Our university runs a course in embedded control, and its students need a moving machine to write code for.
We want a cable-controlled model buggy with a turret that aims and fires toy darts.

1. Quantity: one car this year, in students' hands within ten weeks.
2. Budget: $3,000 for parts and outside work.
3. Storage: a locker shelf 600 mm long, 350 mm wide and 300 mm high, with all wiring in place and the control cable unplugged. Mass at most 3.5 kg, so that one person lifts it out.
4. Driving: at least 2.5 m/s on a hard floor. It climbs a 1:12 ramp, crosses cable covers 10 mm high and turns round in a corridor 2 m wide.
5. Shooting: two shots, fired one at a time. Aim at least 65° to each side, and from 5° below level to 40° above, with a visible aiming mark. Less than 0.1 J per dart, and nothing hard at its front.
6. Power: our six-cell 7.2 V packs, 46 x 24 x 133 mm, changed with one screwdriver.
7. Control: our console's RS-232 cable, 5.5 mm thick, with a 9-pin D plug (screws 25 mm apart). Its stop button opens a loop through pins 7 and 8. Opening that loop, or pulling the cable out, must stop every drive without help from software.
8. Access: students reach every processor port, and change circuits on our 165 x 55 mm breadboard, without removing a panel.
9. Knocks: 30 N on anything that stands out.
10. Use is indoors and dry. A broken piece is replaced with hand tools.
11. It is shown at open days and should look like an off-road buggy.

The designer's answer:

**What the floor and the ramp ask**

I size the drive at the mass limit. 3.5 kg weighs 34 N; a 1:12 ramp takes 2.9 N of that and rolling, at 5%, another 1.7 N. With 130 mm rear wheels, 4.6 N x 0.065 m = 0.30 N m at the axle. A 540-size brushed motor is cheap and runs on the 7.2 V pack. Each 17:51 spur stage gives 3:1. Two stages would yield only about 0.03 N m x 9 x 0.8 = 0.22 N m continuously, so the ramp would overload the motor. Four would turn the wheels at 16,000 / 81 = 198 rpm, or 1.3 m/s. Three give 27:1, 0.65 N m, and 3.4 m/s at 500 rpm.

A solid rear axle would be simpler. But at full lock the car turns about a point some 540 mm from its centreline, and with a 222 mm track the outer rear wheel travels 651 mm for every 429 mm of the inner one. I fit a bevel differential.

The driver board limits the motor to 15 A, which is 1.25 N m at the axle. On the ring gear's 20.4 mm pitch radius that is 61 N. A 6 mm wide tooth of module 0.8, thinned for backlash (form factor about 0.33), sees 61 / (6 x 0.8 x 0.33) = 39 MPa. That is high for printed nylon and acceptable in acetal, which yields at about 65 MPa, for short peaks, so the ring gear and stage wheels are cut from acetal and the pinions from brass. The bevel gears have coarser teeth, of module 1.5, and are printed. Their four meshes share the load, 37 N each: 37 / (4.9 x 1.2 x 0.22) = 29 MPa, against 45 MPa for the nylon. Their wear has to be tested. The motor bolts to a 2 mm aluminium plate, which comes out of the gearbox with it.

**Where the turret and the boards go**

The turret could stand amidships or on the nose. Amidships it competes with the electronics: breadboard and processor plate together take 152.5 mm across a tray 154 mm wide. On the nose it has a clear field of fire, so it goes there, and the boards lie open on the tray where students can reach them. Glue would leave a broken board stuck there, so both are screwed down: the breadboard by two screws through holes drilled in its middle channel, clear of the contacts, and the processor plate by the four screws of the board's spacers, which pass through the tray as well. The motor's driver board needs no such access and sits in the tub under a vented lid. The battery goes in through the belly; loading it from above would mean lifting the tray off. Four screws hold its hatch, and foam pads take up the play.

**Wheels that give**

Cable covers call for suspension. Each front arm trails from a pivot 38 mm ahead of the wheel axis and rises 15 mm before its strut closes. At the back the whole gearbox swings on two pins and rises 25 mm at the axle. The lowest points are the hatch screw heads, 33 mm above the floor. With all struts shut the rear pair still has about 12 mm.

All four struts share their printed pieces; only the spring wire differs, 1 mm in front and 1.2 mm behind. The steering servo moves two wire rods from a 12 mm crank. Turning at a standstill, with about 8 N on each front wheel and a 16.5 mm offset from kingpin to tyre centre, takes 2 x 0.8 x 8 x 16.5 x 12/15 = 170 N mm. The servo gives 0.3 N m at its peak and 0.15 N m continuously, so this is a short load. A sprung saver and a coil in each rod absorb blows to the wheels.

**Aiming and firing**

Pan, tilt and trigger use the same standard hobby servo as the steering. The tilting head weighs about 0.09 kg. Even if all of it sat at the front of the dart heads, 41 mm from the axis, it would need 0.036 N m. The pan servo is taped to the nose block and drawn down by four long case screws. The tilt servo stands on the pan horn, glued, with no bracket between them.

One trigger servo lies between the two barrels. Its horn swings left for one latch and right for the other, which saves a fourth turret servo. I estimate 0.15 to 0.22 N m to free a dart. That is inside the servo's peak but above its continuous rating, and it has to be tested.

The spring's rate is 0.62 N/mm. It is squeezed 16 mm when cocked and 2 mm at the end of the stroke, so it releases ½ x 0.62 x (16² − 2²) = 78 N mm, or 0.08 J. A 22 mm rubber ball forms the dart's front. A 1 mW laser marks the aim.

**Made once**

A mould for the tub alone would use up the budget. For one car I print the body, frame, arms, gearbox halves and cannons in PA12 powder, which needs no supports and lets me put bosses, ribs and bearing seats where I want them. Bores for pins are reamed, and the ball-bearing seats milled. Rim faces are resin prints, for a smooth surface under chrome paint. The processor plate is laser-cut acrylic. The rubber dart head is the one piece that needs a small mould. Pivot and strut pins, stub axles and half shafts are turned steel. Tyres, servos, motor, bearings, bushes and ball links are bought.

For the 30 N knock, the wing's tip is a good case. From the load to the strut's seat is 69 mm, and the section is roughly 58 x 3.5 mm: 30 x 69 / 118 = 18 MPa, against about 45 MPa for printed PA12. Pushed up at its nose, the frame takes 15 N on each tube, 73 mm ahead of the cross screw. A flat there leaves the right tube a section modulus of about 40 mm³: 15 x 73 / 40 = 27 MPa.

**Wires**

The battery feeds a 20 A fuse, a changeover switch in the tail and the driver board. The switch joins the pack either to the car or to the charging plug, never to both. Each servo has its own resettable fuse and pair of wires. The stop loop acts directly on the motor bridge and the servo supply. It also holds a relay on the driver board; when the loop opens, the relay drops and puts a 0.47 ohm, 5 W resistor across the motor as a brake. A dead short would let some 7.2 / 0.2 = 36 A flow, well over the 15 A that the gears are sized for. Leads to the turret hang in slack loops that allow for pan and tilt.

The processor board's serial socket points to the nose, where a tug from behind can't draw a plug. So a short lead runs from it under the wing to a socket behind the tail, no further back than the wing's end plates, and the control cable plugs in there. This socket has no posts for the plug's screws, so that a tug parts them. Left loose, it could swing into a rear wheel. A cable tie therefore holds the lead in a saddle on the engine cover, just short of the socket, which points straight back and can still turn a little toward the pull. Another tie holds the lead on the tray, and lead and ties stay on the car in storage.

**Putting it together**

Arms and struts go on the nose bulkhead, which is screwed to the tub; then bumper and steering. The differential and gears are closed into the gearbox, which is pinned to the tub with its struts. Driver board, deck, frame, tray, wheels, fenders and tail follow, then boards, turret and wiring, with the battery last. The processor plate and its spacers are screwed to the tray from below before the tray goes on. Pivot and strut pins slide in by hand and are held by E-clips, so a broken arm comes off the car without a press. The front pivots' clips lie above the tub's nose plate, though, so turret, tray, frame, bumper and nose have to come off the tub first. The arm's kingpin is then driven out of the knuckle with a punch.

**Check against the brief**

1. Ten weeks: to be confirmed, with delivery dates for prints, turned steel and the dart heads' mould. Printing without moulds for the body serves it.
2. Budget: not costed. The parts must be priced and the outside work quoted before ordering. Printing, bought running gear, one servo type and shared strut pieces serve it.
3. Size: met. With the control cable unplugged, the car is 533 mm long with the turret facing ahead and about 540 mm with it turned, 301 mm wide over the fender lips, and about 263 mm high over the tallest jumper wire. At full lock a front tyre reaches about 156 mm from the centreline, still inside 350 mm overall. Mass: estimated at 2.8 kg, to be weighed.
4. Speed and ramp: met by calculation, 3.4 m/s and 0.65 N m against 0.30. Cable covers: to be tested; about 12 mm is left with the struts shut, before the hollow tyres sag. Turning: met, a circle of about 1.55 m.
5. Aim: met, 75° each side, 10° down and 45° up. Aiming mark: met, the laser's red dot. Energy: met by calculation, 0.08 J. Soft front: met, 8 mm of rubber ahead of the shaft. Separate firing: to be tested, because of the trigger torque.
6. Battery: met, a bay of 47.4 x 27.2 x 136.2 mm, four hatch screws and a keyed plug.
7. Stop: to be tested. The cut-off is provided in the circuit, but with no brake the car could roll on. With little load the motor's 16,000 rpm gives 593 rpm at the wheels, or 4.0 m/s, and so some 4.0² / (2 x 0.05 x 9.81) = 16 m on the level, less what motor and gears hold back. With the brake, and 0.2 ohm assumed for winding and leads, the motor's 7.2 V at that speed drive 7.2 / 0.67 = 10.7 A. At 4.3 mN m per ampere that is 10.7 x 0.0043 x 27 / 0.065 = 19 N at the tyres, or 4.8 N for each m/s. The rear tyres slip at about 15 N, so down to 3.1 m/s they brake with no more than that, and the car rolls about 3.5 x (4.0² − 3.1²) / (2 x 15) + 3.5 x 3.1 / 4.8 = 3 m. Down a 1:12 ramp the slope's 2.9 N outweighs the 1.7 N of rolling. To hold the other 1.2 N, the motor needs 1.2 x 0.065 / 27 = 2.9 mN m of friction, worth 0.7 A; such motors usually take over 1 A unloaded. With less friction the car would creep down at up to 1.2 / 4.8 = 0.25 m/s. The cut-off, how far the car rolls, on the level and down the ramp, and the pull that parts the control cable from its lead have to be tested. The brief names no stopping distance, so the university must say whether 3 m will do. If the car creeps, the drive needs a spring-applied brake.
8. Access: met, the processor's headers and sockets and the whole breadboard lie uncovered on the tray.
9. Knocks: wing and frame hold by calculation. Missed at the turret: 30 N on the outer dart head, 80 mm from the pan axis, makes 2.4 N m against the servo's 0.3. Down on its barrel, 50 mm from the tilt horn, 30 N also bends that servo's shaft with 1.5 N m, which no saver eases. Pan and tilt each need a bearing for such loads and a sprung saver that yields below 0.3 N m, at some cost in steady aim. The rest is to be tested.
10. Repair: partly missed. The running gear comes apart with screwdriver, 7 mm socket, hammer and punch, though a front arm is slow to reach. But servos, cannons, breech caps and laser are glued in the turret, and the charging plug to the engine cover. Before release all of these must be screwed or clamped instead, the charging plug with its latch left free, and the turret's clearances worked out again.
11. Looks: tube frame, fenders, wing and chrome wheels serve this.

Some gaps are tight. At full lock the outer front tyre clears its arm by about 1 mm, and the breeches pass the breadboard by about 2.3 mm. With the turret turned some 70° to the left, the outer dart head stands about 7 mm ahead of the bumper, which has to come forward by more than that. I have cleared full lock at ride height and full bump with the wheels straight, but not both together. That must be worked out before release, and the steering lock reduced if a tyre touches. The gearbox has only a lapped joint against dust, and no drive but the motor has a brake. The changes called for under points 9 and 10 aren't in the model yet: it still lacks the bearings and savers for pan and tilt, and it still has the glued joints in the turret and at the charging plug.

design.py (build123d, millimetres) builds the pieces and their assembly, and ends with product, the parts list, where each made piece names the folder of its shop programs. Its other words: bodies: what moves as one, the first standing still; joins: how the copies of a body hold; joints: a tree, each at 0 in the pose drawn; flexible: thin and springy; stops: copies that meet at the end of a range; loops: pins that close a linkage; couples: gears, screws, belts and cables; followers: pushed along until they touch; rolls: how it runs on the floor; springs: their two ends; cables: drawn only; order: each copy with the way it comes from, and how far; show: about six seconds of the product at work; along: threaded on before the wire is fixed; in_place: wound, tied or threaded where it sits; yearly: how many are made in a year; spec: the ratings, loads, sizes and flows of such a product; drives: what moves each axis; tools: tool points with their payload. Part 1 of 4:

FILE: design.py
import math
from collections import namedtuple

from build123d import *

# The nose points to -y and the car's left is +x; the front axle stands over the origin.

CUT, COMMON = Mode.SUBTRACT, Mode.INTERSECT
RISING, HANGING = (Align.CENTER, Align.CENTER, Align.MIN), (Align.CENTER, Align.CENTER, Align.MAX)
LEFT, RIGHT, BACK, FRONT, UP, DOWN = (1, 0, 0), (-1, 0, 0), (0, 1, 0), (0, -1, 0), (0, 0, 1), (0, 0, -1)
SIDES = (1, -1)
WALL, SKIN = 2.5, 2  # walls of the chassis, and of the body panels
PLAY = 0.3  # between printed faces that move
LEAD_IN = 0.4
CLEAR, PILOT, BOSS = 3.2, 2.3, 7.6  # for 2.9 mm tapping screws
SMALL_CLEAR, SMALL_PILOT = 2.4, 1.7  # for 2.2 mm tapping screws
GLUE_GAP = 0.3  # round a printed peg
GRIP = 0.05  # of a knurled or grooved steel pin in reamed nylon
PIN_PLAY = 0.2  # of a steel pin that turns in nylon
SLIP = 0.05  # of a steel pin that is pushed in by hand
PINCH = 0.04  # of a plug in its spring contacts
GRID = 2.54  # of pins and tie points


def polar(centre, radius, angle):
    return centre[0] + radius * math.cos(math.radians(angle)), centre[1] + radius * math.sin(math.radians(angle))


def facing(point, way, across=None):
    """A place whose z axis points along way."""
    return Location(Plane(origin=point, x_dir=across, z_dir=way))


def pairs(points, way):
    """Places on the left side, each followed by its twin on the right."""
    return [facing((s * x, y, z), way) for x, y, z in points for s in SIDES]


def spot(place, x=0, y=0, z=0):
    return [round(v, 3) for v in (place * Pos(x, y, z)).position]


def aim(place, way):
    return [round(v, 6) for v in (place * Pos(way)).position - place.position]


def terminal_pin(terminal, pin):
    return terminal.x - math.copysign(terminal.pitch, terminal.y) * (pin - (terminal.poles + 1) / 2), terminal.y


# Wheels: radius over the pins, width, bead seat, rows of pins and their pitch across the tread
Wheel = namedtuple("Wheel", "radius width seat rows pitch")
FRONT_WHEEL, REAR_WHEEL = Wheel(55, 61, 34, 36, 8.3), Wheel(65, 70, 40, 44, 9.5)
WHEELBASE, FRONT_TRACK, REAR_TRACK = 302, 217, 222
TREAD_PIN_D, TREAD_PIN_H, TREAD_BASE_D, TREAD_BASE_H, CHEVRON_H = 2.8, 3.5, 5.2, 0.9, 0.3
CROWN_DROP, TYRE_WALL, BEAD_STEP, BEAD_W, LIP_T, BEAD_STRETCH = 6, 2.3, 3, 3.5, 1.5, 0.9
BEAD_SQUEEZE = 0.9  # the five rim screws clamp the outer bead, which carries the torque
SPOKES, SPOKE_SCREW_INSET, WEB_Z, HUB_D = 5, 12, (6, 8.5), 15
FRONT_HUB_Z, REAR_HUB_Z, NUT_SEAT_T = (0.5, 12.5), (-4.5, 14), 1.5
BUSH_BORE, BUSH_D, BUSH_L, BUSH_FLANGE_D, BUSH_FLANGE_T = 6, 10, 6, 14, 2
JOURNAL_D, AXLE_THREAD, AXLE_PITCH, AXLE_THREAD_L, RELIEF_D, RELIEF_W, WASHER_T = 5.96, 4, 0.7, 9, 3, 1.4, 0.8
HEX_AF, HEX_L, HEX_Z, CROSS_PIN_D, HEX_PIN_HOLE = 12, 7, -4.7, 2, 1.98  # 12 mm wheel hexagon of model cars

# Front suspension and steering
ARM_PIVOT, ARM_EYE_X, ARM_Z = (-38, 61), (39, 60), (45, 65)
Pin = namedtuple("Pin", "d head grip groove clip clip_t")  # grip runs from the head to an E-clip, DIN 6799
PIVOT_PIN, STRUT_PIN, PIN_TIP, PIN_FLOAT, CLIP_PLAY = Pin(5, (7.5, 1.2), 38.2, 4, 9, 0.7), Pin(3, (7, 2), 17.4, 2.3, 6, 0.6), 2, 0.1, 0.05
PIVOT_HEAD_X = ARM_EYE_X[1] - PIVOT_PIN.head[1] - PIN_FLOAT  # sunk into the arm, out of the tyre's way at full lock
KINGPIN_X, KINGPIN_D, KNUCKLE_Z, KNUCKLE_END = 92, 3, (48.8, 61.2), 104
STUB_SEAT_L, STUB_COLLAR, STUB_FLAT, STUB_HOLE_D, STUB_SINK_D = 16.5, (9, 2.8), 3.2, KINGPIN_D, 4.4
FRONT_STRUT_X, FRONT_STRUT_TOP, FRONT_STRUT_FOOT = 53, (-4, 101), (-9.5, 48.5)
STRUT_L = math.dist(FRONT_STRUT_TOP, FRONT_STRUT_FOOT)
STRUT_STROKE, STRUT_EYE_D, STRUT_EYE_W, STRUT_TUBE_D, STRUT_BORE, STRUT_ROD_D, STRUT_GUIDE, STRUT_GUIDE_L = 12, 9, 8, 10.4, 7.5, 4.7, 5, 9
STRUT_TUBE_TOP, STRUT_TUBE_L, STRUT_FLANGE_T, STRUT_SPRING_L, SPRING_D, SEAT_T = 5, 29.5, 4.4, 29, 15, 1.5
STRUT_PLUG_L, CAP_PIN_L, STRUT_COLLAR = 5.5, 14, (7, 0.5)
STRUT_HEAD_X = STRUT_EYE_W / 2 + 0.2
ARM_INNER_X = 43.5
TIE_Y, STEER_AXIS, CRANK_R, CRANK_SPREAD, STEER_RANGE = 15, (10, 58.5), 12, 4.6, 36
KNUCKLE_BALL = (90.5, TIE_Y, 62)
BALL_D, BALL_H, LINK_L, LINK_THREAD_L, TIE_END = 5.8, 7.2, 13, 7.5, 6.5
TIE_WIRE, TIE_BEND_R, TIE_COIL_R, TIE_PITCH, TIE_TURNS, TIE_OUTER_LEG, TIE_THREAD_L = 2, 3, 4, 3, 3, 17, 7
TIE_COIL_ANGLE = 360 * TIE_TURNS - 2 * math.degrees(math.atan2(TIE_BEND_R, TIE_COIL_R))  # brings both legs into line
CRANK_BALLS = [(STEER_AXIS[0] + s * CRANK_SPREAD, TIE_Y, STEER_AXIS[1] + CRANK_R) for s in SIDES]
KNUCKLE_BALLS = [(s * KNUCKLE_BALL[0], *KNUCKLE_BALL[1:]) for s in SIDES]
TIE_SPANS = [math.dist(a, b) for a, b in zip(CRANK_BALLS, KNUCKLE_BALLS)]

# Standard servo; its origin is on the output's axis, at the underside of the ears
SERVO_L, SERVO_W, SERVO_UP, SERVO_DOWN, SERVO_AX = 40.4, 20, 10, 26.7, 10.1
SERVO_EARS, SERVO_EAR_T, SERVO_HOLES, SERVO_COLLAR, SPLINE_D = 54.5, 2.5, (48, 10), 1.6, 5.9
HORN_TOP, HORN_D, TRIGGER_HORN_Z, TRIGGER_REACH, SAVER_D, SAVER_Z = 16.6, 24, (15, 18), 22, 18, (12.1, 20.9)
SERVO_LEAD = (SERVO_AX, 0, 4 - SERVO_DOWN)
CASE_SCREWS, CASE_SCREW_DEPTH = [(SERVO_AX - SERVO_L / 2 + a * 17, b * 6.8, -SERVO_DOWN) for a in SIDES for b in SIDES], 29
STEER_EAR_Y = TIE_Y + BALL_H / 2 + SAVER_Z[1]
STEER_SERVO = facing((STEER_AXIS[0], STEER_EAR_Y, STEER_AXIS[1]), FRONT, LEFT)

# Chassis
TUB_PLAN = [(31, -9), (31, 48), (42, 68), (42, 212)]
TUB_FRONT, BAY_HALF, DECK_FRONT, TUB_HALF, TUB_BACK = TUB_PLAN[0][1], *TUB_PLAN[1], *TUB_PLAN[3]
TUB_FLOOR, NOSE_FLOOR, BAY_TOP, TUB_TOP, RAMP_END = 38, 45, 77.5, 87.5, 56
NOSE_HALF, NOSE_FRONT, NOSE_TOP, TURRET_PAD = 22, -66, 66, 76.5
SHELF_Z, BATTERY_BAY_FRONT = (65.2, 67.5), 69
BATTERY_SIZE, BATTERY_Y, POWER_PLUG_SIZE = (46, 133, 24), 139, (13, 42, 9)  # six sub-C cells
BATTERY_HALF, BATTERY_PAD, BATTERY_PAD_PITCH = BATTERY_SIZE[0] / 2 + 0.7, (20, 20, 3.2), 80  # 5 mm foam, drawn as squeezed; it takes up the millimetre by which packs differ
BATTERY_BAY_BACK = BATTERY_Y + BATTERY_SIZE[1] / 2 + BATTERY_PAD[2]
PLUG_X = BATTERY_HALF + SKIN + 0.2 + POWER_PLUG_SIZE[0] / 2
COLUMNS = [(35, 80), (35, 182)]
DRIVER_SIZE, DRIVER_AT, DRIVER_HOLES, DRIVER_HOLE_D, BOARD_T = (58, 80), (0, 150, 70.5), (49, 70), 2.7, 1.6
Terminal = namedtuple("Terminal", "x y poles pitch")  # on the driver board; its mouths face the nearer end
BATTERY_TERMINAL, SERVO_TERMINAL, CONTROL_HEADER = Terminal(-14, -33.5, 2, 2 * GRID), Terminal(8, -36, 8, GRID), (5, -8)
SWITCH_TERMINAL, MOTOR_TERMINAL, FEED_TERMINAL = Terminal(-12.5, 33.5, 3, 2 * GRID), Terminal(8, 33.5, 2, 2 * GRID), Terminal(17.5, 36, 2, GRID)
BOARD_WELL, LID_SIZE, LID_RISE = (DRIVER_SIZE[0] + 1.6, 85), (62.6, 108), 4
LOOM_HOLE, MOTOR_LEAD_HOLE, BATTERY_LEAD_HOLE, SWITCH_LEAD_HOLE = (14, 78), (201, 77), (31, 104), (-16, 78)
BUMPER_T, BUMPER_STEP, BUMPER_WALL_Y, GUSSET_PITCH = 3, 53, -74.5, 14.3
NOSE_SCREWS = pairs([(13, NOSE_FRONT, NOSE_FLOOR - BUMPER_T), (13, -22, NOSE_FLOOR - BUMPER_T)], DOWN)
FLANGE_T, SCREW_WELL = 3, (6, 3)
FLANGE_SCREWS = pairs([(25, TUB_FRONT - FLANGE_T, 71.5)], FRONT)
BAY_SCREWS = pairs([(16.5, -3, BAY_TOP + WALL - SCREW_WELL[1]), (25, 44, BAY_TOP + WALL)], UP)
DECK_SCREWS = pairs([(x, y, TUB_TOP + WALL) for x, y in COLUMNS], UP)
HATCH_SCREWS = pairs([(x, y, TUB_FLOOR - WALL) for x, y in COLUMNS], DOWN)
LID_SCREWS = [facing((s * 8, DRIVER_AT[1] + s * 48, TUB_TOP + 2 * WALL), UP) for s in SIDES]
DRIVER_SCREWS = pairs([(DRIVER_HOLES[0] / 2, DRIVER_AT[1] + s * DRIVER_HOLES[1] / 2, DRIVER_AT[2] + BOARD_T) for s in SIDES], UP)

# Tube frame
FRAME_D, RAIL_D, FRAME_LUG_T = 10, 8, 5
FRAME_PATH = [(16.7, -93, 74), (48.5, 70, 106), (52, 120, 114), (52, 211, 114)]
RAIL_KNEE = (57, 57, 57)
CROSS_SCREW, CROSS_WASHER = facing((0, -20, 89), UP), (3.2, 9, 0.8)
FRAME_SCREWS = pairs([(36, 128, FRAME_PATH[-1][2]), (36, 196, FRAME_PATH[-1][2])], UP)

# Tray with the electronics; it rises toward the tail
TRAY = Location((0, 0, 132), (4, 0, 0))
TRAY_HALF, TRAY_Y, TRAY_T, TRAY_NOTCH, POD_LUG_T, POD_DEPTH = 77, (63, 213), 3, (57, 89), 4, 70
TRAY_SCREWS = pairs([(68.5, 112, 110), (68.5, 176, 110)], DOWN)  # from below, between sill and pod
POD_SCREWS = pairs([(70.5, y, -17) for y in (74, 150, 202)], DOWN)
TETHER_D, TETHER_X, TIE_SADDLE_Y, TIE_SADDLE_H, TIE_STRAP = 5.5, 72, 132, 4.2, (2.5, 1)
PLATE_X, PLATE_Y, PLATE_T, PLATE_CORNER, PLATE_HOLE, STANDOFF_H, M3_WASHER_T = (-31, 67), (102, 213), 4, 2, 3.4, 12, 0.5
CPU_SIZE, CPU_HOLES, CPU_HOLE_D = (93, 98), (84, 89), 3.2
CPU_AT = (18.5, 164, PLATE_T + STANDOFF_H)
CPU = TRAY * Pos(CPU_AT)
CPU_POSTS = [(a * CPU_HOLES[0] / 2, b * CPU_HOLES[1] / 2) for a in SIDES for b in SIDES]
CHIP_AT, HEADER_REACH, HEADER_PINS, HEADER_BASE, HEADER_TOP, PIN_SQUARE = (9, 14), 10 * GRID, 16, 2.5, 8.5, 0.64
HEADERS = [Pos(*CHIP_AT, BOARD_T) * Rot(Z=90 * k) * Pos(Y=HEADER_REACH) for k in range(1, 5)]
DSUB_AT, JACK_AT, RIBBON_AT = (20, -CPU_SIZE[1] / 2), (-31, -CPU_SIZE[1] / 2), (-8, -42)
DSUB_Z, JACK_Z, JACK_PIN_Y, REGULATOR_TAB = 6.3, 6.5, 13.7, (-37.5, 24.7)
BREADBOARD_SIZE, BREADBOARD_ROWS, BREADBOARD_SCREW_ROWS = (54.5, 165, 9), 63, (22, 58)
BREADBOARD = TRAY * Pos(-59, 132)
BUNDLE, BUNDLE_D, FOIL_L, FOIL_AT = facing((-37, 88, 158), (-28, 47, 42)), 4, 14, (0, 15, 56)
SPLICES, SPLICE_SIZE = [facing((18, 75, 165), (-18, 0, 11.5)), facing((-17, 75, 181), (-15, 0, -11))], (2.6, 4.5, 19)  # taped joints in the laser's leads
BREADBOARD_COLUMNS, BREADBOARD_RAILS, LEG = (1.5, 2.5, 3.5, 4.5, 5.5), (8.5, 9.5), 1
Jumper = namedtuple("Jumper", "header pin tie")  # from a pin of the processor board to a column and row of the breadboard
JUMPERS = {"PAN": Jumper(4, 25, (-2.5, 41)), "TILT": Jumper(4, 26, (-2.5, 44)), "TRIGGER": Jumper(4, 27, (2.5, 34)), "STEERING": Jumper(4, 28, (4.5, 31)),
           "LASER": Jumper(3, 11, (-4.5, 43)), "GND": Jumper(3, 15, (2.5, 38))}
SERVO_PLUGS = {"TILT": (3.5, 1), "TRIGGER": (2.5, 4), "PAN": (3.5, 7), "STEERING": (-3.5, 37)}  # the row of the red core; black is in front of it, the pulse behind

# Rear axle: three spur stages of 17:51 and a bevel differential, 27:1 in all
MODULE, PINION_TEETH, WHEEL_TEETH, BACKLASH = 0.8, 17, 51, 0.12
CENTRES = MODULE * (PINION_TEETH + WHEEL_TEETH) / 2
SWING_PIVOT, AXLE = (222, 58), (WHEELBASE, REAR_WHEEL.radius)
MESH_ANGLES = (180, 120, 30)
SLOW_SHAFT = polar(AXLE, CENTRES, MESH_ANGLES[0])
FAST_SHAFT = polar(SLOW_SHAFT, CENTRES, MESH_ANGLES[1])
MOTOR_AT = polar(FAST_SHAFT, CENTRES, MESH_ANGLES[2])
MOTOR_PINION_BORE, STAGE_BORE, STAGE_COLLAR_D = 3.15, 4.05, 11
PINION_W, WHEEL_W, PINION_HUB_D, PINION_HUB_L, PINION_STEP, GEAR_PIN_D, GEAR_PIN_L = 8, 6, 9, 8, 1, 4, 40
FAST_X, SLOW_X, RING_X, MOTOR_PINION_X, GEAR_PIN_X = -8.5, -16.5, -15.5, -1, -23
BOX_X, BOX_ROOM_X, BOX_SPLIT, BOX_R, BOX_MOTOR_R = (-21, 12), (-19, 9), -9, 24.7, 19
DRUM_R, DRUM_END, AXLE_TUBE_D, AXLE_TUBE_END = 22, -57.5, 16, 104
MOTOR_D, MOTOR_L, MOTOR_SHAFT_D, MOTOR_SHAFT_L, MOTOR_BOSS_D, MOTOR_SCREW_R, MOTOR_TAB_R = 35.8, 50, 3.175, 13, 13, 12.5, 12
MOTOR = Plane.YZ.location * Pos(*MOTOR_AT, BOX_X[1]) * Rot(Z=MESH_ANGLES[2] + 90) * Rot(X=180)
MOTOR_PLATE, MOTOR_PLATE_T, MOTOR_PLATE_SCREW_R, PINION_HOLE, LOCK_WASHER_T = (53, 20), 2, 22, 16, 0.8
MOTOR_PLATE_HOLES = [(0, MOTOR_BOSS_D + 0.2), *((s * r, d) for s in SIDES for r, d in ((MOTOR_SCREW_R, 3.4), (MOTOR_PLATE_SCREW_R, CLEAR)))]
MOTOR_PLATE_SCREWS = [MOTOR * facing((s * MOTOR_PLATE_SCREW_R, 0, 0), DOWN) for s in SIDES]
BOX_LUGS = [polar(AXLE, BOX_R + 3, -30), polar(SLOW_SHAFT, BOX_R + 3, 250), polar(FAST_SHAFT, BOX_R + 3, 170), polar(MOTOR_AT, BOX_MOTOR_R + 3, 80)]
BOX_SCREWS = [facing((BOX_SPLIT - 3, *lug), RIGHT) for lug in BOX_LUGS]
BEVEL_MODULE, SIDE_TEETH, PLANET_TEETH, BEVEL_BACK = 1.5, 14, 10, 2
SIDE_BACK, SIDE_HUB_D, SIDE_HUB_END, SIDE_PIN_D, SIDE_PIN_Z = BEVEL_MODULE * PLANET_TEETH / 2 + BEVEL_BACK, 16, 14, 2.5, 11.5
REGISTER_D, REGISTER_L, CAGE_HALF = 28, 1.5, SIDE_HUB_END + PLAY
DIFF_X = RING_X - REGISTER_L - CAGE_HALF
CARRIER_D, CARRIER_END, CARRIER_GRIP, CARRIER_BORE, SPIDER_D, SPIDER_L = 38, CAGE_HALF + WALL, 19, 6.1, 3, 30
CARRIER_BOLT_R = 16.5
CARRIER_BOLTS = [polar((0, 0), CARRIER_BOLT_R, 90 * k) for k in range(4)]  # two of them shut the spider pin in
SHAFT_START, CROSS_HOLE_D = 5.5, 2.05
BEARING_BORE, BEARING_D, BEARING_W = 10, 19, 5  # ball bearing 6800
BEARING_X, TRUNNION_D, SHOULDER_D = (0, DIFF_X - CARRIER_END - 0.8), BEARING_BORE + 0.02, 11
SWING_EYE_X, SWING_ARM_X, REAR_STRUT_X, REAR_STRUT_FOOT = (23, 44.5), (27, 32), 40, (262, 58)
REAR_STRUT_TOP = polar(REAR_STRUT_FOOT, STRUT_L, 115)
FENDER_X, FENDER_ARC, FENDER_PAD, FENDER_FOOT_T = 70.5, (-17, 95), 73, 12
FENDER_SCREWS = pairs([(64, y, FENDER_PAD - 4) for y in (314, 324)], DOWN)

# Engine cover and wing; rows are y, half width, and the height of the skirt's edge or the hump's crown
COVER_TOP, COVER_BEAM_T = 150, 4
COVER_ROWS = [(220, 62, 141), (255, 61, 141), (305, 56, 134), (345, 54, 124), (360, 50, 122)]
HUMP_ROWS = [(241, 25, 179), (285, 23, 171), (325, 19, 160), (350, 14, 153)]
COVER_SCREWS = pairs([(29.5, 226, COVER_TOP), (29.5, 244, COVER_TOP)], UP)
SWITCH_AT, SWITCH_CUT, CHARGE_PLUG_AT, HALF_PLUG_L = (7.5, COVER_ROWS[-1][0], 135), (27.2, 12.2), (-16.5, 358, 134), 26  # in the tail
SWITCH_DEPTH, SWITCH_TAB_L, SWITCH_TAB_PITCH = 15, 9, 9
LEAD_GUIDES = [(-19, y, 144.5) for y in (256, 310)]
TAIL_TIE = (30, 350, COVER_TOP)  # holds the end of the tether's short lead
WING_HALF, WING_SEAT, WING_STRUT_X = 123, 203, 46
WING_FEET_Y, WING_HEAD_Y = (276, 332), (326, 348)
FOOT_SCREWS = pairs([(WING_STRUT_X, y, COVER_TOP - COVER_BEAM_T) for y in WING_FEET_Y], DOWN)
WING_SCREWS = pairs([(WING_STRUT_X, y, WING_SEAT + 6) for y in WING_HEAD_Y], UP)
HOOP_LEG, HOOP_Y, HOOP_Z, HOOP_LUG_T = (41, 349), 382, 108, 4
HOOP_SCREWS = pairs([(30, 337, 133), (30, 351, 133)], DOWN)
GUARD_SCREWS = pairs([(20, HOOP_Y, HOOP_Z + 9)], UP)

PAN_POSE, TILT_POSE, TAPE_T = -8, 5, 1.5
PAN_SERVO = Pos(10, -38, TURRET_PAD + TAPE_T + SERVO_DOWN)
POST_T = 3
PAN_SCREWS = [PAN_SERVO * facing((x, y, z - POST_T), DOWN) for x, y, z in CASE_SCREWS]  # longer ones take the place of the servo's case screws
PAN = PAN_SERVO * Pos(Z=HORN_TOP) * Rot(Z=PAN_POSE)
TILT_SERVO = PAN * facing((-13, 0, SERVO_L - SERVO_AX), RIGHT, UP)
HEAD = PAN * Pos(-13 - HORN_TOP, 0, SERVO_L - SERVO_AX) * Rot(X=TILT_POSE)
CANNON_W, CANNON_H, CANNON_Y, CANNON_Z, CANNON_CORNER, BREECH_D = 16, 16, (-14, 42), 6, 4, 12
BED_T, GUN_Y, HORN_HOLE_R, HORN_WELL_D = 2, -3, 9, 6
CANNON_X = [-BED_T - CANNON_W / 2 - k * (CANNON_W + SERVO_W + 2 * BED_T) for k in range(2)]
TRIGGER_AT = (sum(CANNON_X) / 2, GUN_Y + 10, 8)  # the horn's flank meets each latch high on its post, well over the thumb block
TRIGGER_SERVO = HEAD * Pos(TRIGGER_AT) * Rot(Z=90)
CANNONS = [HEAD * Pos(x, GUN_Y, CANNON_Z) for x in CANNON_X]
CRADLE_SCREWS = [facing((-BED_T, *polar((0, 0), HORN_HOLE_R, angle)), RIGHT) for angle in (225, 315)]
DART_BALL_D, DART_BALL_Y, KIT_AXLE = 22, -27, 4.8
DART_D, DART_NECK_D, DART_BORE, DART_TAIL, DART_CATCH_Y, DART_SOCKET = 6.4, 3.8, 6.9, 24, -3, 3
HOOK_ANGLE, HOOK_Z, UNDERCUT_ANGLE = 22, (2, 2.5), 28  # tip and contact of the hook; past 19 degrees the dart draws the latch shut
PLUNGER_D, PLUNGER_L, PLUNGER_STROKE, PLUNGER_BORE = 8.5, 5, 14, 9
LATCH_PIVOT, LATCH_W, LATCH_PIN_L, LATCH_NOSE, LATCH_SEAT, LATCH_BELLY, LATCH_TOP = (8, 6.2), 4, 12, -12, 4.4, 3.8, 13.2
LATCH_SPRING_Y, LATCH_SPRING_Z, LATCH_RANGE, TRIGGER_RANGE = 17, (5.5, 11.6), 17, 77
LASER_D, LASER_L, LASER_AT = 6.5, 18, (-14, -8, -9)
LASER = HEAD * Pos(LASER_AT)


def block(xs, ys, zs, mode=Mode.ADD):
    with Locations((min(xs), min(ys), min(zs))):
        Box(*(abs(b - a) for a, b in (xs, ys, zs)), align=Align.MIN, mode=mode)


def rod(start, end, d, mode=Mode.ADD):
    with Locations(facing(start, Vector(end) - Vector(start))):
        Cylinder(d / 2, math.dist(start, end), align=RISING, mode=mode)


def barrel(centre, xs, d, mode=Mode.ADD):
    """A cylinder across the car, at centre (y, z)."""
    rod((xs[0], *centre), (xs[1], *centre), d, mode)


def seat(mouth, end, d):
    """A bore with a lead-in at its mouth."""
    with Locations(facing(mouth, Vector(mouth) - Vector(end))):
        CounterSinkHole(d / 2, d / 2 + LEAD_IN, math.dist(mouth, end), 90)


def holes(places, d, depth):
    with Locations(*places):
        Cylinder(d / 2, depth, align=HANGING, mode=CUT)


def bosses(places, d, start, end):
    """Round bosses under screws, from start to end below their heads."""
    with Locations(*(place * Pos(Z=-start) for place in places)):
        Cylinder(d / 2, end - start, align=HANGING)


def slab(plane, outline, span, mode=Mode.ADD, radius=0):
    """A polygon on Plane.XY, YZ or XZ, extruded over a span of the third coordinate."""
    with BuildSketch(plane.offset(span[0] * sum(plane.z_dir))) as sketch:
        Polygon(*outline, align=None)
        if radius:
            fillet(sketch.vertices(), radius)
    extrude(sketch.sketch, span[1] - span[0], dir=[abs(v) for v in plane.z_dir], mode=mode)


def turned(profile, mode=Mode.ADD):
    """A polygon of (radius, z), revolved about z."""
    with BuildSketch(Plane.XZ) as sketch:
        Polygon(*profile, align=None)
    revolve(sketch.sketch, Axis.Z, mode=mode)


def tube(points, d, bend):
    with BuildLine() as path:
        FilletPolyline(*points, radius=bend)
    with BuildSketch(Plane(origin=points[0], z_dir=Vector(points[1]) - Vector(points[0]))) as section:
        Circle(d / 2)
    sweep(section.sketch, path.wire())


def whole(half):
    """An outline from its left half."""
    return [*half, *((-p[0], *p[1:]) for p in reversed(half) if p[0])]


# ---------------------------------------------------------------- chassis


def make_tub():
    inner_half, bay_floor = TUB_HALF - WALL, NOSE_FLOOR + WALL
    servo_bed, servo_side, bay_end = STEER_AXIS[1] - SERVO_W / 2, SERVO_L / 2 + PLAY, BATTERY_BAY_FRONT - WALL
    with BuildPart() as tub:
        with BuildSketch(Plane.XY.offset(TUB_FLOOR)) as plan:
            Polygon(*whole(TUB_PLAN), align=None)
            fillet(plan.vertices(), 4)
        extrude(amount=TUB_TOP - TUB_FLOOR)
        slab(Plane.YZ, [(TUB_FRONT, NOSE_FLOOR), (RAMP_END, NOSE_FLOOR), (bay_end, TUB_FLOOR), (TUB_BACK, TUB_FLOOR), (TUB_BACK, TUB_TOP), (RAMP_END, TUB_TOP), (DECK_FRONT, BAY_TOP), (TUB_FRONT, BAY_TOP)], (-50, 50), COMMON)
        with BuildPart(mode=CUT):  # steering bay and board room
            with BuildSketch(Plane.XY.offset(bay_floor)):
                add(plan.sketch_local)
                offset(amount=-WALL)
            extrude(amount=50)
            block((-50, 50), (bay_end, TUB_BACK), (TUB_FLOOR, SHELF_Z[1]), CUT)
        block((-inner_half, inner_half), (BATTERY_BAY_FRONT + 1, BATTERY_BAY_BACK), (TUB_FLOOR, SHELF_Z[0]), CUT)  # battery bay
        block((-NOSE_HALF, NOSE_HALF), (NOSE_FRONT - 4, TUB_FRONT), (NOSE_FLOOR, bay_floor))
        block((-inner_half, inner_half), (TUB_BACK - 2 * WALL, TUB_BACK - 1), (SHELF_Z[1], TUB_TOP))  # the towers stand on a doubled back wall
        for s in SIDES:
            rib_front = 112 if s > 0 else 85
            slab(Plane.YZ, [(rib_front, SHELF_Z[0]), (rib_front, TUB_FLOOR + 3), (150, TUB_FLOOR + 3), (170, SHELF_Z[0])], sorted((s * BATTERY_HALF, s * (BATTERY_HALF + SKIN))))
            block((s * servo_side, s * (BAY_HALF - 1)), (STEER_EAR_Y, DECK_FRONT), (bay_floor, BAY_TOP))  # cradle of the steering servo
            block((s * servo_side, s * (BAY_HALF - 1)), (STEER_EAR_Y - 6, STEER_EAR_Y - SERVO_EAR_T - PLAY), (bay_floor, STEER_AXIS[1] - 2))
            block((s * 26, s * 34), (TIE_Y - 8, TIE_Y + 7), (62, BAY_TOP), CUT)  # way of the tie rod
            tower_x = (s * SWING_ARM_X[0], s * SWING_ARM_X[1])
            slab(Plane.YZ, [(TUB_BACK - 1, SHELF_Z[0]), (214, 67), (246, 96), (248, 102), (248, COVER_TOP - COVER_BEAM_T), (220, COVER_TOP - COVER_BEAM_T), (213, 100), (213, TUB_TOP), (TUB_BACK - 1, TUB_TOP)], sorted(tower_x))
            slab(Plane.YZ, [(221, 92), (232, 108), (240, 130), (227, 130)], sorted(tower_x), CUT, 2)
            eye_x = s * (REAR_STRUT_X - STRUT_EYE_W / 2 - PLAY)
            barrel(REAR_STRUT_TOP, (tower_x[1], eye_x), 7)
            seat((eye_x, *REAR_STRUT_TOP), (tower_x[0], *REAR_STRUT_TOP), STRUT_PIN.d + SLIP)
        for y in (STEER_EAR_Y + 2, 58):
            block((-servo_side, servo_side), (y, y + SKIN), (bay_floor, servo_bed))
        block((PLUG_X + POWER_PLUG_SIZE[0] / 2 + 0.2, inner_half), (125, 150), (SHELF_Z[0] - 12, SHELF_Z[0]))  # pocket of the battery plug
        for s in SIDES:
            plug_end = BATTERY_Y + s * (POWER_PLUG_SIZE[1] / 2 + PLAY)
            block((PLUG_X - 7, inner_half), (plug_end, plug_end + s * SKIN), (SHELF_Z[0] - 2.5, SHELF_Z[0]))
        block((-12, 12), (BATTERY_BAY_FRONT, BATTERY_Y - BATTERY_SIZE[1] / 2), (TUB_FLOOR + 4, SHELF_Z[0]))  # end stop of the cells
        cheek = (SWING_EYE_X[1] + 2 * PIN_FLOAT - PIVOT_PIN.grip, SWING_EYE_X[0] - PLAY)
        for s in SIDES:  # cheeks for the rear axle, with the pins' clips between them
            block([s * x for x in cheek], (TUB_BACK - 1, SWING_PIVOT[0]), (SWING_PIVOT[1] - 6, SWING_PIVOT[1] + 6))
            barrel(SWING_PIVOT, [s * x for x in cheek], 13)
            seat((s * cheek[1], *SWING_PIVOT), (s * cheek[0], *SWING_PIVOT), PIVOT_PIN.d + SLIP)
        bosses(DECK_SCREWS, 10, WALL, TUB_TOP + WALL - TUB_FLOOR)
        bosses(BAY_SCREWS[:2], BOSS + 1, WALL, BAY_TOP - NOSE_FLOOR - SCREW_WELL[1])
        holes([place * Pos(Z=SCREW_WELL[1] - WALL) for place in BAY_SCREWS[:2]], BOSS + 1 + 2 * PLAY, SCREW_WELL[1])
        bosses(FLANGE_SCREWS, BOSS, FLANGE_T + 1, 16)
        holes(FLANGE_SCREWS, PILOT, 14.5)
        bosses(DRIVER_SCREWS, 6, BOARD_T, 6)
        bosses(COVER_SCREWS, BOSS, COVER_BEAM_T, 18)
        holes(COVER_SCREWS, PILOT, 14.5)
        holes(DECK_SCREWS + HATCH_SCREWS + BAY_SCREWS, PILOT, 11)
        holes(DRIVER_SCREWS, SMALL_PILOT, 8)
        holes(NOSE_SCREWS, CLEAR, 8)
        holes([place * Pos(Z=40) for place in PAN_SCREWS], 4.6, 40)  # a screwdriver's way to the pan servo
        with Locations((0, -44, bay_floor)):
            Cone(3, 2.6, 3, align=RISING)  # locates the bulkhead
        x, z = SWITCH_LEAD_HOLE
        seat((x, TUB_BACK, z), (x, TUB_BACK - 2 * WALL, z), 10)
        for s in SIDES:
            seat((s * TUB_HALF, *MOTOR_LEAD_HOLE), (s * inner_half, *MOTOR_LEAD_HOLE), 12)
        seat((*BATTERY_LEAD_HOLE, SHELF_Z[1]), (*BATTERY_LEAD_HOLE, SHELF_Z[0]), 11)
    return tub.part


def make_bulkhead():
    floor, eye_x, shoulder = NOSE_FLOOR + WALL, FRONT_STRUT_X - STRUT_EYE_W / 2 - PLAY, -50
    tower_x, clip_x = FRONT_STRUT_X + STRUT_HEAD_X - STRUT_PIN.grip + 4 * PIN_FLOAT, PIVOT_HEAD_X - PIVOT_PIN.grip + PIN_FLOAT
    with BuildPart() as tower:  # its outer face steps in for the arm, and again for the head of the lower strut pin
        slab(Plane.XZ, [(20, 55), (40, 55), (40, 65), (42.2, 68), (42.2, 82.5), (44.6, 86), (44.6, 97.5), (eye_x, 97.5), (eye_x, 105), (tower_x + 0.7, 105), (tower_x, 104.3), (tower_x, 88),
                        (35.5, 82), (33, 72), (30, NOSE_TOP), (20, NOSE_TOP)], (-30, 2))
        slab(Plane.YZ, [(-28, 55), (TUB_FRONT, 55), (0, 72), (0, 105), (-8, 105), (-24, NOSE_TOP + 2), (-28, NOSE_TOP)], (15, 50), COMMON)
        block((0, BAY_HALF + 0.5), (TUB_FRONT, 2), (floor, BAY_TOP), CUT)
        block((20, 37), (ARM_PIVOT[0], -26), (57, 65))
        barrel(ARM_PIVOT, (20, ARM_EYE_X[0] - PLAY), 11)
        barrel(ARM_PIVOT, (ARM_EYE_X[0] - 2, ARM_EYE_X[0] - PLAY), 14)
        barrel(ARM_PIVOT, (10, NOSE_HALF + 2), 14.5)  # blister over the pivot pin's clip
        slab(Plane.YZ, [(NOSE_FRONT + 2, floor), (shoulder, floor), (shoulder, NOSE_TOP - 2), (NOSE_FRONT + 2, 58)], (GUSSET_PITCH - 1, GUSSET_PITCH + 1))
        block((10, GUSSET_PITCH), (shoulder, shoulder + 8), (floor, NOSE_TOP))
        rod((NOSE_HALF, shoulder, floor + 6), (NOSE_HALF, shoulder, NOSE_TOP - 1), 4)
    with BuildPart() as bulkhead:
        block((-NOSE_HALF, NOSE_HALF), (shoulder, TUB_FRONT), (floor, NOSE_TOP))
        block((-30, 30), (TUB_FRONT - FLANGE_T, TUB_FRONT), (55, BAY_TOP - 1.5))  # flange against the tub's front wall
        slab(Plane.YZ, [(-67, floor), (-27, floor), (-27, TURRET_PAD), (-49, TURRET_PAD), (-67, 71)], (-11, 11))  # nose block under the turret
        slab(Plane.YZ, [(-71.5, floor), (-66, floor), (-66, 63), (-71.5, BUMPER_STEP)], (-0.9, 0.9))  # rib down its front
        add(tower.part)
        mirror(tower.part, Plane.YZ)
        block((WALL - NOSE_HALF, NOSE_HALF - WALL), (shoulder + WALL, -28), (floor, NOSE_TOP - WALL), CUT)
        block((WALL - 11, 11 - WALL), (-62, -28), (floor, NOSE_TOP + 2), CUT)
        block((-4.5, 4.5), (-49, -39), (floor, NOSE_TOP + 2))
        seat((0, -44, floor), (0, -44, floor + 4), 6.6)
        bosses(NOSE_SCREWS[:2], BOSS, BUMPER_T + WALL, 17)
        bosses([CROSS_SCREW], BOSS + 1, FRAME_LUG_T, 25)
        bosses(PAN_SCREWS, 7, POST_T - TURRET_PAD - TAPE_T + NOSE_TOP - 1, POST_T)  # posts under the pan servo's corners
        for s in SIDES:
            barrel(ARM_PIVOT, (s * 14, s * clip_x), PIVOT_PIN.clip + 1, CUT)
            block((s * 14, s * clip_x), (ARM_PIVOT[0] - 5, ARM_PIVOT[0] + 5), (floor, ARM_PIVOT[1]), CUT)
            seat((s * (ARM_EYE_X[0] - PLAY), *ARM_PIVOT), (s * clip_x, *ARM_PIVOT), PIVOT_PIN.d + SLIP)
            seat((s * eye_x, *FRONT_STRUT_TOP), (s * tower_x, *FRONT_STRUT_TOP), STRUT_PIN.d + SLIP)
        holes([place * Pos(Z=30) for place in PAN_SCREWS], 4.6, 30)
        holes(PAN_SCREWS, SMALL_CLEAR, POST_T)
        holes(FLANGE_SCREWS, CLEAR, FLANGE_T)
        holes(NOSE_SCREWS, PILOT, 14.5)
        holes([CROSS_SCREW], PILOT, 14.5)
    return bulkhead.part


def make_bumper():
    front, corner, tip, root = (0, -127.5), (101.5, -106.5), (130.5, -66), (60, -66)
    hollow = [(128, -63), (114, -71.5), (98, -76), (79, -74.5), root]
    shelf = [(24.5, -34), (32.5, -34), (35, -54), (46, -63), root, (60, -69.5), (28, -69.5), (28, BUMPER_WALL_Y), (0, BUMPER_WALL_Y), (0, BUMPER_WALL_Y + WALL), (24.5, BUMPER_WALL_Y + WALL)]
    with BuildPart() as bumper:
        with BuildSketch(Plane.XY.offset(NOSE_FLOOR - BUMPER_T)) as blade:
            with BuildLine():
                TangentArc(front, corner, tangent=(1, 0))
                Polyline(corner, tip, hollow[0])
                Spline(*hollow)
                Polyline(root, *shelf[3::-1], (24.5, -16), (0, -16), front)
            make_face()
            mirror(about=Plane.YZ)
        extrude(amount=BUMPER_T)
        with BuildPart() as raised:
            slab(Plane.XY, shelf, (NOSE_FLOOR, BUMPER_STEP))
            with BuildSketch(Plane.XY.offset(NOSE_FLOOR)):  # lip along the horn's back edge
                with BuildLine():
                    lip = [(x + 0.3, y - 2.8) for x, y in hollow[:-1]] + [(59, -68.6)]
                    Spline(*lip)
                    Spline(*[(x - 0.3, y + 2) for x, y in lip])
                    for x, y in (lip[0], lip[-1]):
                        Line((x, y), (x - 0.3, y + 2))
                make_face()
            extrude(amount=2)
            mirror(about=Plane.YZ)
        for x, toe in ((-GUSSET_PITCH, -102), (0, -113), (GUSSET_PITCH, -102)):
            slab(Plane.YZ, [(BUMPER_WALL_Y + 1, NOSE_FLOOR), (toe, NOSE_FLOOR), (BUMPER_WALL_Y, BUMPER_STEP), (BUMPER_WALL_Y + 1, BUMPER_STEP)], (x - 0.9, x + 0.9))
        slab(Plane.XY, whole([(24, -71), (60, -72), (100, -81), (96, -101), (50, -116), (0, -121)]), (NOSE_FLOOR - BUMPER_T - 1.5, NOSE_FLOOR - BUMPER_T))  # doubler
        fillet(bumper.edges().filter_by(GeomType.CIRCLE).filter_by_position(Axis.Z, NOSE_FLOOR - 0.1, NOSE_FLOOR + 0.1), 1.5)
        with BuildSketch(Plane.XY.offset(NOSE_FLOOR)):  # rings beside the gussets
            with Locations(*((s * k * GUSSET_PITCH / 2, y) for s in SIDES for k, y in ((1, -93), (3, -78.5)))):
                Circle(3.5)
                Circle(2.7, mode=CUT)
        extrude(amount=-0.4, mode=CUT)
        holes(NOSE_SCREWS, CLEAR, BUMPER_T)
        holes([place * Pos(Z=40) for place in PAN_SCREWS], 4.6, 40)  # a screwdriver's way to the pan servo
    return bumper.part


def make_steering_cover():
    with BuildPart() as cover:
        slab(Plane.XY, whole(TUB_PLAN[:2]), (BAY_TOP, BAY_TOP + WALL), radius=2)
        chamfer(cover.edges().group_by(Axis.Z)[-1], 1)
        for y in (32, 43):  # ribs that hold the servo down
            block((-18, 18), (y, y + SKIN), (STEER_AXIS[1] + SERVO_W / 2, BAY_TOP))
        with Locations((STEER_AXIS[0], 17, BAY_TOP)):
            Box(20, 19, 4 * WALL, mode=CUT)  # window over the servo saver
        with BuildSketch(Plane.XY.offset(BAY_TOP + WALL)):  # seams beside the middle field, side pockets and a dimple
            with Locations((0, 27)), GridLocations(43, 0, 2, 1):
                Rectangle(0.8, 44)
            with Locations((0, 28)), GridLocations(53, 0, 2, 1):
                SlotOverall(18, 5, rotation=90)
            with Locations((0, -3)):
                Circle(1.8)
        extrude(amount=-0.7, mode=CUT)
        bosses(BAY_SCREWS[:2], BOSS + 1, -1, WALL)
        holes([place * Pos(Z=SCREW_WELL[1]) for place in BAY_SCREWS[:2]], *SCREW_WELL)
        holes(BAY_SCREWS, CLEAR, WALL)
    return cover.part


def make_deck():
    top = TUB_TOP + WALL
    with BuildPart() as deck:
        slab(Plane.XY, whole(TUB_PLAN[1:]), (BAY_TOP, top), radius=2)
        slab(Plane.YZ, [(DECK_FRONT + 0.2, BAY_TOP + 0.4), (RAMP_END - 0.1, TUB_TOP), (TUB_BACK, TUB_TOP), (TUB_BACK, top), (RAMP_END - 1.2, top), (DECK_FRONT + 0.2, BAY_TOP + 4.2)], (-50, 50), COMMON)
        slab(Plane.YZ, [(DECK_FRONT + 1, BAY_TOP + 4), (RAMP_END, top - 1), (RAMP_END + 12, top - 1), (RAMP_END + 12, top + 1), (RAMP_END - 3, top + 1), (DECK_FRONT + 1, BAY_TOP + 8)], (-21, 21))  # raised middle of the ramp
        for s in SIDES:  # locating lips
            block((s * (TUB_HALF - WALL - PLAY - 1.5), s * (TUB_HALF - WALL - PLAY)), (115, 172), (TUB_TOP - 2, TUB_TOP))
        bosses(FRAME_SCREWS, BOSS + 1, FRAME_LUG_T, FRAME_PATH[-1][2] - top)
        holes(FRAME_SCREWS, PILOT, 14.5)
        holes(DECK_SCREWS, CLEAR, WALL)
        with BuildSketch(Plane.XY.offset(top)):
            with Locations(LOOM_HOLE):
                SlotOverall(30, 18)
        extrude(amount=-WALL, mode=CUT)
        bosses(LID_SCREWS, BOSS, WALL, 10.5)
        holes(LID_SCREWS, PILOT, 11)
        with Locations((0, DRIVER_AT[1], top)):  # the driver board lifts out here
            Box(*BOARD_WELL, 2 * WALL, mode=CUT)
    return deck.part


def make_board_lid():
    with BuildPart() as lid:
        with BuildSketch(Plane.XY.offset(TUB_TOP + WALL)):
            with Locations((0, DRIVER_AT[1])):
                RectangleRounded(*LID_SIZE, 4)
        extrude(amount=WALL)
        with Locations((0, DRIVER_AT[1], TUB_TOP + WALL)):  # raised over the terminals and the fuse
            Box(LID_SIZE[0], BOARD_WELL[1] + 2 * SKIN, LID_RISE + SKIN, align=RISING)
            Box(LID_SIZE[0] - 2 * SKIN, BOARD_WELL[1], LID_RISE, align=RISING, mode=CUT)
        with BuildSketch(Plane.XY.offset(TUB_TOP + WALL + LID_RISE)):  # vents
            with Locations((0, DRIVER_AT[1])), GridLocations(8, 0, 6, 1):
                SlotOverall(60, 3, rotation=90)
        extrude(amount=SKIN, mode=CUT)
        holes(LID_SCREWS, CLEAR, WALL)
    return lid.part


def make_hatch():
    with BuildPart() as hatch:
        slab(Plane.XY, whole([(TUB_HALF - 0.5, BATTERY_BAY_FRONT - 1), (TUB_HALF - 0.5, TUB_BACK - 1)]), (TUB_FLOOR - WALL, TUB_FLOOR), radius=4)
        rod((PLUG_X, BATTERY_Y, TUB_FLOOR), (PLUG_X, BATTERY_Y, SHELF_Z[0] - POWER_PLUG_SIZE[2] - 2.2), 8)  # keeps the plug in its pocket
        with Locations((0, BATTERY_Y, TUB_FLOOR - WALL)), GridLocations(12, 0, 5, 1):  # skid ribs
            Box(SKIN, 120, 1.5, align=HANGING)
        holes(HATCH_SCREWS, CLEAR, WALL)
    return hatch.part


def on_frame(y):
    """The centre of the left main tube at y."""
    a, b = next((a, b) for a, b in zip(FRAME_PATH, FRAME_PATH[1:]) if a[1] <= y <= b[1])
    return tuple(u + (v - u) * (y - a[1]) / (b[1] - a[1]) for u, v in zip(a, b))


def make_tube_frame():
    with BuildPart() as side:
        tube([on_frame(12), RAIL_KNEE, (60, 90, RAIL_KNEE[2]), (60, 203, RAIL_KNEE[2]), on_frame(203)], RAIL_D, 7)  # sill
        tube([on_frame(66), (54, 62, 88), (56.6, 59, 58.5)], RAIL_D - 0.6, 25)  # door post
        tube([on_frame(84), (61, 87, 99), (62, 84, 80), (59.5, 76, 58)], RAIL_D - 1, 9)  # side hoop
        for d, x in ((7, 30), (6, 24)):
            rod(on_frame(52), (x, *on_frame(52)[1:]), d)
        for place in FRAME_SCREWS[::2]:
            x, y, z = place.position
            block((x - 4, FRAME_PATH[-1][0]), (y - 4.5, y + 4.5), (z - FRAME_LUG_T, z))
        for place in TRAY_SCREWS[::2]:
            x, y, z = place.position
            block((FRAME_PATH[-1][0], x + 4.5), (y - 6, y + 6), (z, z + FRAME_LUG_T))
    with BuildPart() as frame:
        tube(whole(FRAME_PATH[::-1]), FRAME_D, 8)
        add(side.part)
        mirror(side.part, Plane.YZ)
        x, y, z = CROSS_SCREW.position
        slab(Plane.XY, whole([on_frame(y - 6)[:2], on_frame(y + 6)[:2]]), (z - FRAME_LUG_T, z - 1))
        block((-8, 8), (y - 5, y + 5), (z - 1, z))  # pad under the screw
        block((-40, -20), (y - 8, y + 5), (z + 1.5, z + 8), CUT)  # flat on the right tube
        holes(FRAME_SCREWS + TRAY_SCREWS + [CROSS_SCREW], CLEAR, FRAME_LUG_T)
    return frame.part


def make_tray():
    posts, board_posts = ([TRAY.inverse() * place for place in places] for places in (TRAY_SCREWS, BREADBOARD_SCREWS))
    with BuildPart() as tray:
        bosses(posts, BOSS + 1, FRAME_LUG_T, 40)
        split(bisect_by=Plane.XY.offset(-1), keep=Keep.BOTTOM)
        slab(Plane.XY, whole([TRAY_NOTCH, (TRAY_NOTCH[0], TRAY_Y[0]), (TRAY_HALF, TRAY_Y[0]), (TRAY_HALF, TRAY_Y[1])]), (-TRAY_T, 0), radius=2)
        block((PLATE_X[0], PLATE_X[1] - 8), (TRAY_NOTCH[1], PLATE_Y[0] - PLAY), (0, PLATE_T))  # bar in front of the white plate
        for x, y, _ in (place.position for place in POD_SCREWS[:2]):  # ribs from the front pod screws, and along the notch
            block((x - SKIN, x + SKIN), (y, TRAY_NOTCH[1] + SKIN), (-10, -TRAY_T))
            block((0, x), (TRAY_NOTCH[1], TRAY_NOTCH[1] + SKIN), (-10, -TRAY_T))
        bosses(POD_SCREWS, BOSS, POD_LUG_T, 15)
        holes(posts + POD_SCREWS, PILOT, 14.5)
        bosses(board_posts, 6, BREADBOARD_SIZE[2] + TRAY_T - 1, 17)
        holes(board_posts, SMALL_PILOT, 16.5)
        with Locations((TETHER_X, TIE_SADDLE_Y, 0)):  # saddle for the tether's tie
            Box(TETHER_D - 0.5, 10, TIE_SADDLE_H, align=RISING)
            Box(TETHER_D, TIE_STRAP[0] + 1, TIE_STRAP[1] + 1, align=RISING, mode=CUT)
        holes([Pos(CPU_AT[0] + x, CPU_AT[1] + y) for x, y in CPU_POSTS], PLATE_HOLE, TRAY_T)  # the spacers' screws hold the white plate down
    return tray.part

def make_left_pod():
    inner, (front, back) = TRAY_HALF - SKIN, TRAY_Y
    with BuildPart() as pod:
        slab(Plane.YZ, [(front, -TRAY_T), (front, -POD_DEPTH), (148, -POD_DEPTH - 4), (back, 4 - POD_DEPTH), (back, -TRAY_T)], (inner, TRAY_HALF))
        slab(Plane.XZ, [(TRAY_HALF, -TRAY_T), (57, -TRAY_T), (61, -30), (69, -36), (71, -POD_DEPTH), (TRAY_HALF, -POD_DEPTH)], (front, front + SKIN))
        block((66, TRAY_HALF), (back - SKIN, back), (4 - POD_DEPTH, -TRAY_T))
        fillet(pod.edges().filter_by(Axis.Z).group_by(Axis.X)[-1], 2)
        slab(Plane.YZ, [(134, -TRAY_T), (146, -POD_DEPTH - 3), (back - 3, 4 - POD_DEPTH), (back - 3, -TRAY_T)], (TRAY_HALF, TRAY_HALF + 0.5))
        for place in POD_SCREWS[::2]:  # lugs, each with a rib down the wall
            x, y, z = place.position
            block((x - 4.5, inner), (y - 10, y + 10), (z, z + POD_LUG_T))
            slab(Plane.XZ, [(x - 2, z), (inner, z), (inner, 8 - POD_DEPTH)], (y + 8, y + 10) if y < back - 20 else (y - 10, y - 8))
        holes(POD_SCREWS[::2], CLEAR, POD_LUG_T)
    return pod.part


def make_right_pod():
    return mirror(make_left_pod(), Plane.YZ)


def make_white_plate():
    with BuildPart() as plate:
        with BuildSketch():
            with Locations((sum(PLATE_X) / 2, sum(PLATE_Y) / 2)):
                RectangleRounded(PLATE_X[1] - PLATE_X[0], PLATE_Y[1] - PLATE_Y[0], PLATE_CORNER)
            with Locations(*((CPU_AT[0] + x, CPU_AT[1] + y) for x, y in CPU_POSTS)):
                Circle(PLATE_HOLE / 2, mode=CUT)
        extrude(amount=PLATE_T)
    return plate.part


# ---------------------------------------------------------------- engine cover, wing and fenders


def cover_body(wall):
    """The shoulders of the engine cover or, with a wall, the room under them."""
    sections = []
    for k, (y, half, skirt) in enumerate(COVER_ROWS):
        y += wall * {0: -1, len(COVER_ROWS) - 1: -1}.get(k, 0)
        with BuildSketch(Plane.XZ.offset(-y)) as section:
            Polygon(*whole([(half - wall, skirt - wall), (half - wall, COVER_TOP - wall)]), align=None)
            fillet(section.vertices().group_by(Axis.Y)[-1], 5 - wall)
        sections.append(section.sketch.face())
    return Solid.make_loft([face.outer_wire() for face in sections])


def hump_body(wall):
    sections = []
    for k, (y, half, crown) in enumerate(HUMP_ROWS):
        base = COVER_TOP - 1 - 2 * wall
        with BuildSketch(Plane.XZ.offset(-y - wall * {0: 3, len(HUMP_ROWS) - 1: -1}.get(k, 0))) as section:
            with Locations((0, base)):
                Ellipse(half - wall, crown - wall - base)
            with Locations((0, base)):
                Rectangle(80, 80, align=(Align.CENTER, Align.MIN), mode=COMMON)
        sections.append(section.sketch.face())
    return Solid.make_loft([face.outer_wire() for face in sections])


def make_engine_cover():
    hump_y, hump_half, hump_crown = HUMP_ROWS[0]
    with BuildPart() as cover:
        add(cover_body(0))
        add(hump_body(0))
        add(cover_body(SKIN), mode=CUT)
        add(hump_body(SKIN), mode=CUT)
        for s in SIDES:  # beams from the towers to the wing's feet
            slab(Plane.XY, [(s * x, y) for x, y in ((24, COVER_ROWS[0][0]), (60.5, COVER_ROWS[0][0]), (59.5, 255), (54, 305), (52.5, 341), (24, 341))], (COVER_TOP - COVER_BEAM_T, COVER_TOP - SKIN))
        with BuildSketch(Plane.XZ.offset(-hump_y)):  # arch of the air scoop
            with Locations((0, COVER_TOP + 1)):
                Ellipse(hump_half - 5, hump_crown - COVER_TOP - 6)
                Rectangle(60, 60, align=(Align.CENTER, Align.MIN), mode=COMMON)
        extrude(amount=-3, mode=CUT)
        with Locations((0, 272, COVER_TOP)), GridLocations(66, 16, 2, 3):  # louvre panels
            Box(13, 12, 1.6, mode=CUT)
        with Locations(facing(SWITCH_AT, BACK, LEFT)):
            Box(*SWITCH_CUT, 3 * SKIN, mode=CUT)
        (x, y, z), (w, _, h) = CHARGE_PLUG_AT, POWER_PLUG_SIZE
        sleeve = (y - HALF_PLUG_L / 2 + 2, COVER_ROWS[-1][0])
        block((x - w / 2 - 1.6, x + w / 2 + 1.6), sleeve, (z - h / 2 - 1.6, z + h / 2 + 4))  # sleeve of the charge plug
        block((x - (w + GLUE_GAP) / 2, x + (w + GLUE_GAP) / 2), sleeve, (z - h / 2, z + h / 2 + GLUE_GAP), CUT)
        block((x - 2.3, x + 2.3), sleeve, (z, z + h / 2 + 2.3), CUT)
        for x, y, z in LEAD_GUIDES:  # eyes that keep the switch's leads off the gearbox
            block((x - 8, x + 6), (y - 2, y + 2), (z - 3.5, COVER_TOP - SKIN + 0.5))
            block((x - 4.5, x + 4.5), (y - 2, y + 2), (z - 2, z + 2), CUT)
        x, y, z = TAIL_TIE  # grooved saddle for the short lead and its tie
        lead_z = z + TIE_SADDLE_H + TETHER_D / 2
        block((x - 2.5, x + 2.5), (y - 5, y + 5), (z - 1, z + TIE_SADDLE_H + 0.6))
        rod((x, y - 6, lead_z), (x, y + 6, lead_z), TETHER_D, CUT)
        block((x - 4, x + 4), (y - TIE_STRAP[0] / 2 - 0.5, y + TIE_STRAP[0] / 2 + 0.5), (z + 0.5, z + TIE_STRAP[1] + 1), CUT)
        bosses(HOOP_SCREWS, BOSS + 1, HOOP_LUG_T, 16)
        holes(HOOP_SCREWS, PILOT, 14.5)
        holes(COVER_SCREWS + FOOT_SCREWS, CLEAR, COVER_BEAM_T)
    return cover.part


def make_tail_hoop():
    (x, front, z), back = HOOP_SCREWS[0].position, HOOP_SCREWS[-1].position.Y
    with BuildPart() as hoop:
        tube(whole([(*HOOP_LEG, z + HOOP_LUG_T), (*HOOP_LEG, HOOP_Z), (HOOP_LEG[0], HOOP_Y, HOOP_Z)]), RAIL_D, 10)
        for s in SIDES:
            block((s * (x - 5), s * (HOOP_LEG[0] + 1)), (front - 4.5, back + 4.5), (z, z + HOOP_LUG_T))
        bosses(GUARD_SCREWS, 9, 3, 11.5)
        holes(GUARD_SCREWS, PILOT, 11)
        holes(HOOP_SCREWS, CLEAR, HOOP_LUG_T)
    return hoop.part


def make_tail_guard():
    top = GUARD_SCREWS[0].position.Z
    with BuildPart() as guard:
        slab(Plane.XY, whole([(34, HOOP_Y - 5), (34, HOOP_Y + 11)]), (top - 3, top), radius=3)
        for x in (-27, -9, 9, 27):
            with BuildSketch(Plane.YZ.offset(x)):
                with BuildLine():
                    outer = ThreePointArc((HOOP_Y + 10, top - 1), (HOOP_Y + 2, 78), (HOOP_Y - 30, 56))
                    inner = ThreePointArc((HOOP_Y + 5, top - 1), (HOOP_Y - 2, 81), (HOOP_Y - 30, 61))
                    Line(outer @ 0, inner @ 0)
                    Line(outer @ 1, inner @ 1)
                make_face()
            extrude(amount=WALL, both=True)
        barrel((HOOP_Y - 30, 58.5), (-32, 32), 7)
        holes(GUARD_SCREWS, CLEAR, 3)
    return guard.part


def make_wing():
    with BuildPart() as wing:
        with BuildSketch(Plane.YZ):
            with BuildLine():
                ThreePointArc((301, 204.5), (298.5, 207), (301, 209.5))
                ThreePointArc((301, 209.5), (322, 212), (344, 212.3))
                Polyline((344, 212.3), (346, 213.3), (362, 214.5), (362, 212.3), (346, 208.8))
                ThreePointArc((346, 208.8), (324, 208.4), (305, 206.3))
                Polyline((305, 206.3), (304, 204.5), (301, 204.5))
            make_face()
        extrude(amount=WING_HALF, both=True)
        with BuildSketch(Plane.YZ):  # raised band behind the leading edge
            with BuildLine():
                ThreePointArc((304, 210.6), (311, 211.6), (318, 212.3))
                Polyline((318, 212.3), (319, 211), (303.5, 209), (304, 210.6))
            make_face()
        extrude(amount=WING_HALF - 5, both=True)
        block((10 - WING_HALF, WING_HALF - 10), (341, 342), (211.8, 213), CUT)  # seam in front of the flap
        for s in SIDES:
            rod((s * (WING_HALF - 4), 345, 211), (s * (WING_HALF - 4), 345, 215), 9)  # boss at the end plate
            with BuildSketch(Plane.YZ.offset(s * WING_HALF)):  # end plate
                with BuildLine():
                    Spline((293, 208.5), (325, 215.5), (375, 217.5), (405, 211))
                    Polyline((405, 211), (402, 191), (330, 200.5), (293, 206), (293, 208.5))
                make_face()
            extrude(amount=s * SKIN)
            block((s * (WING_STRUT_X - 5), s * (WING_STRUT_X + 5)), (WING_HEAD_Y[0] - 6, WING_HEAD_Y[1] + 6), (WING_SEAT, 211))
        holes([place * Pos(Z=8) for place in WING_SCREWS], 6.2, 8)
        holes(WING_SCREWS, CLEAR, 6)
    return wing.part
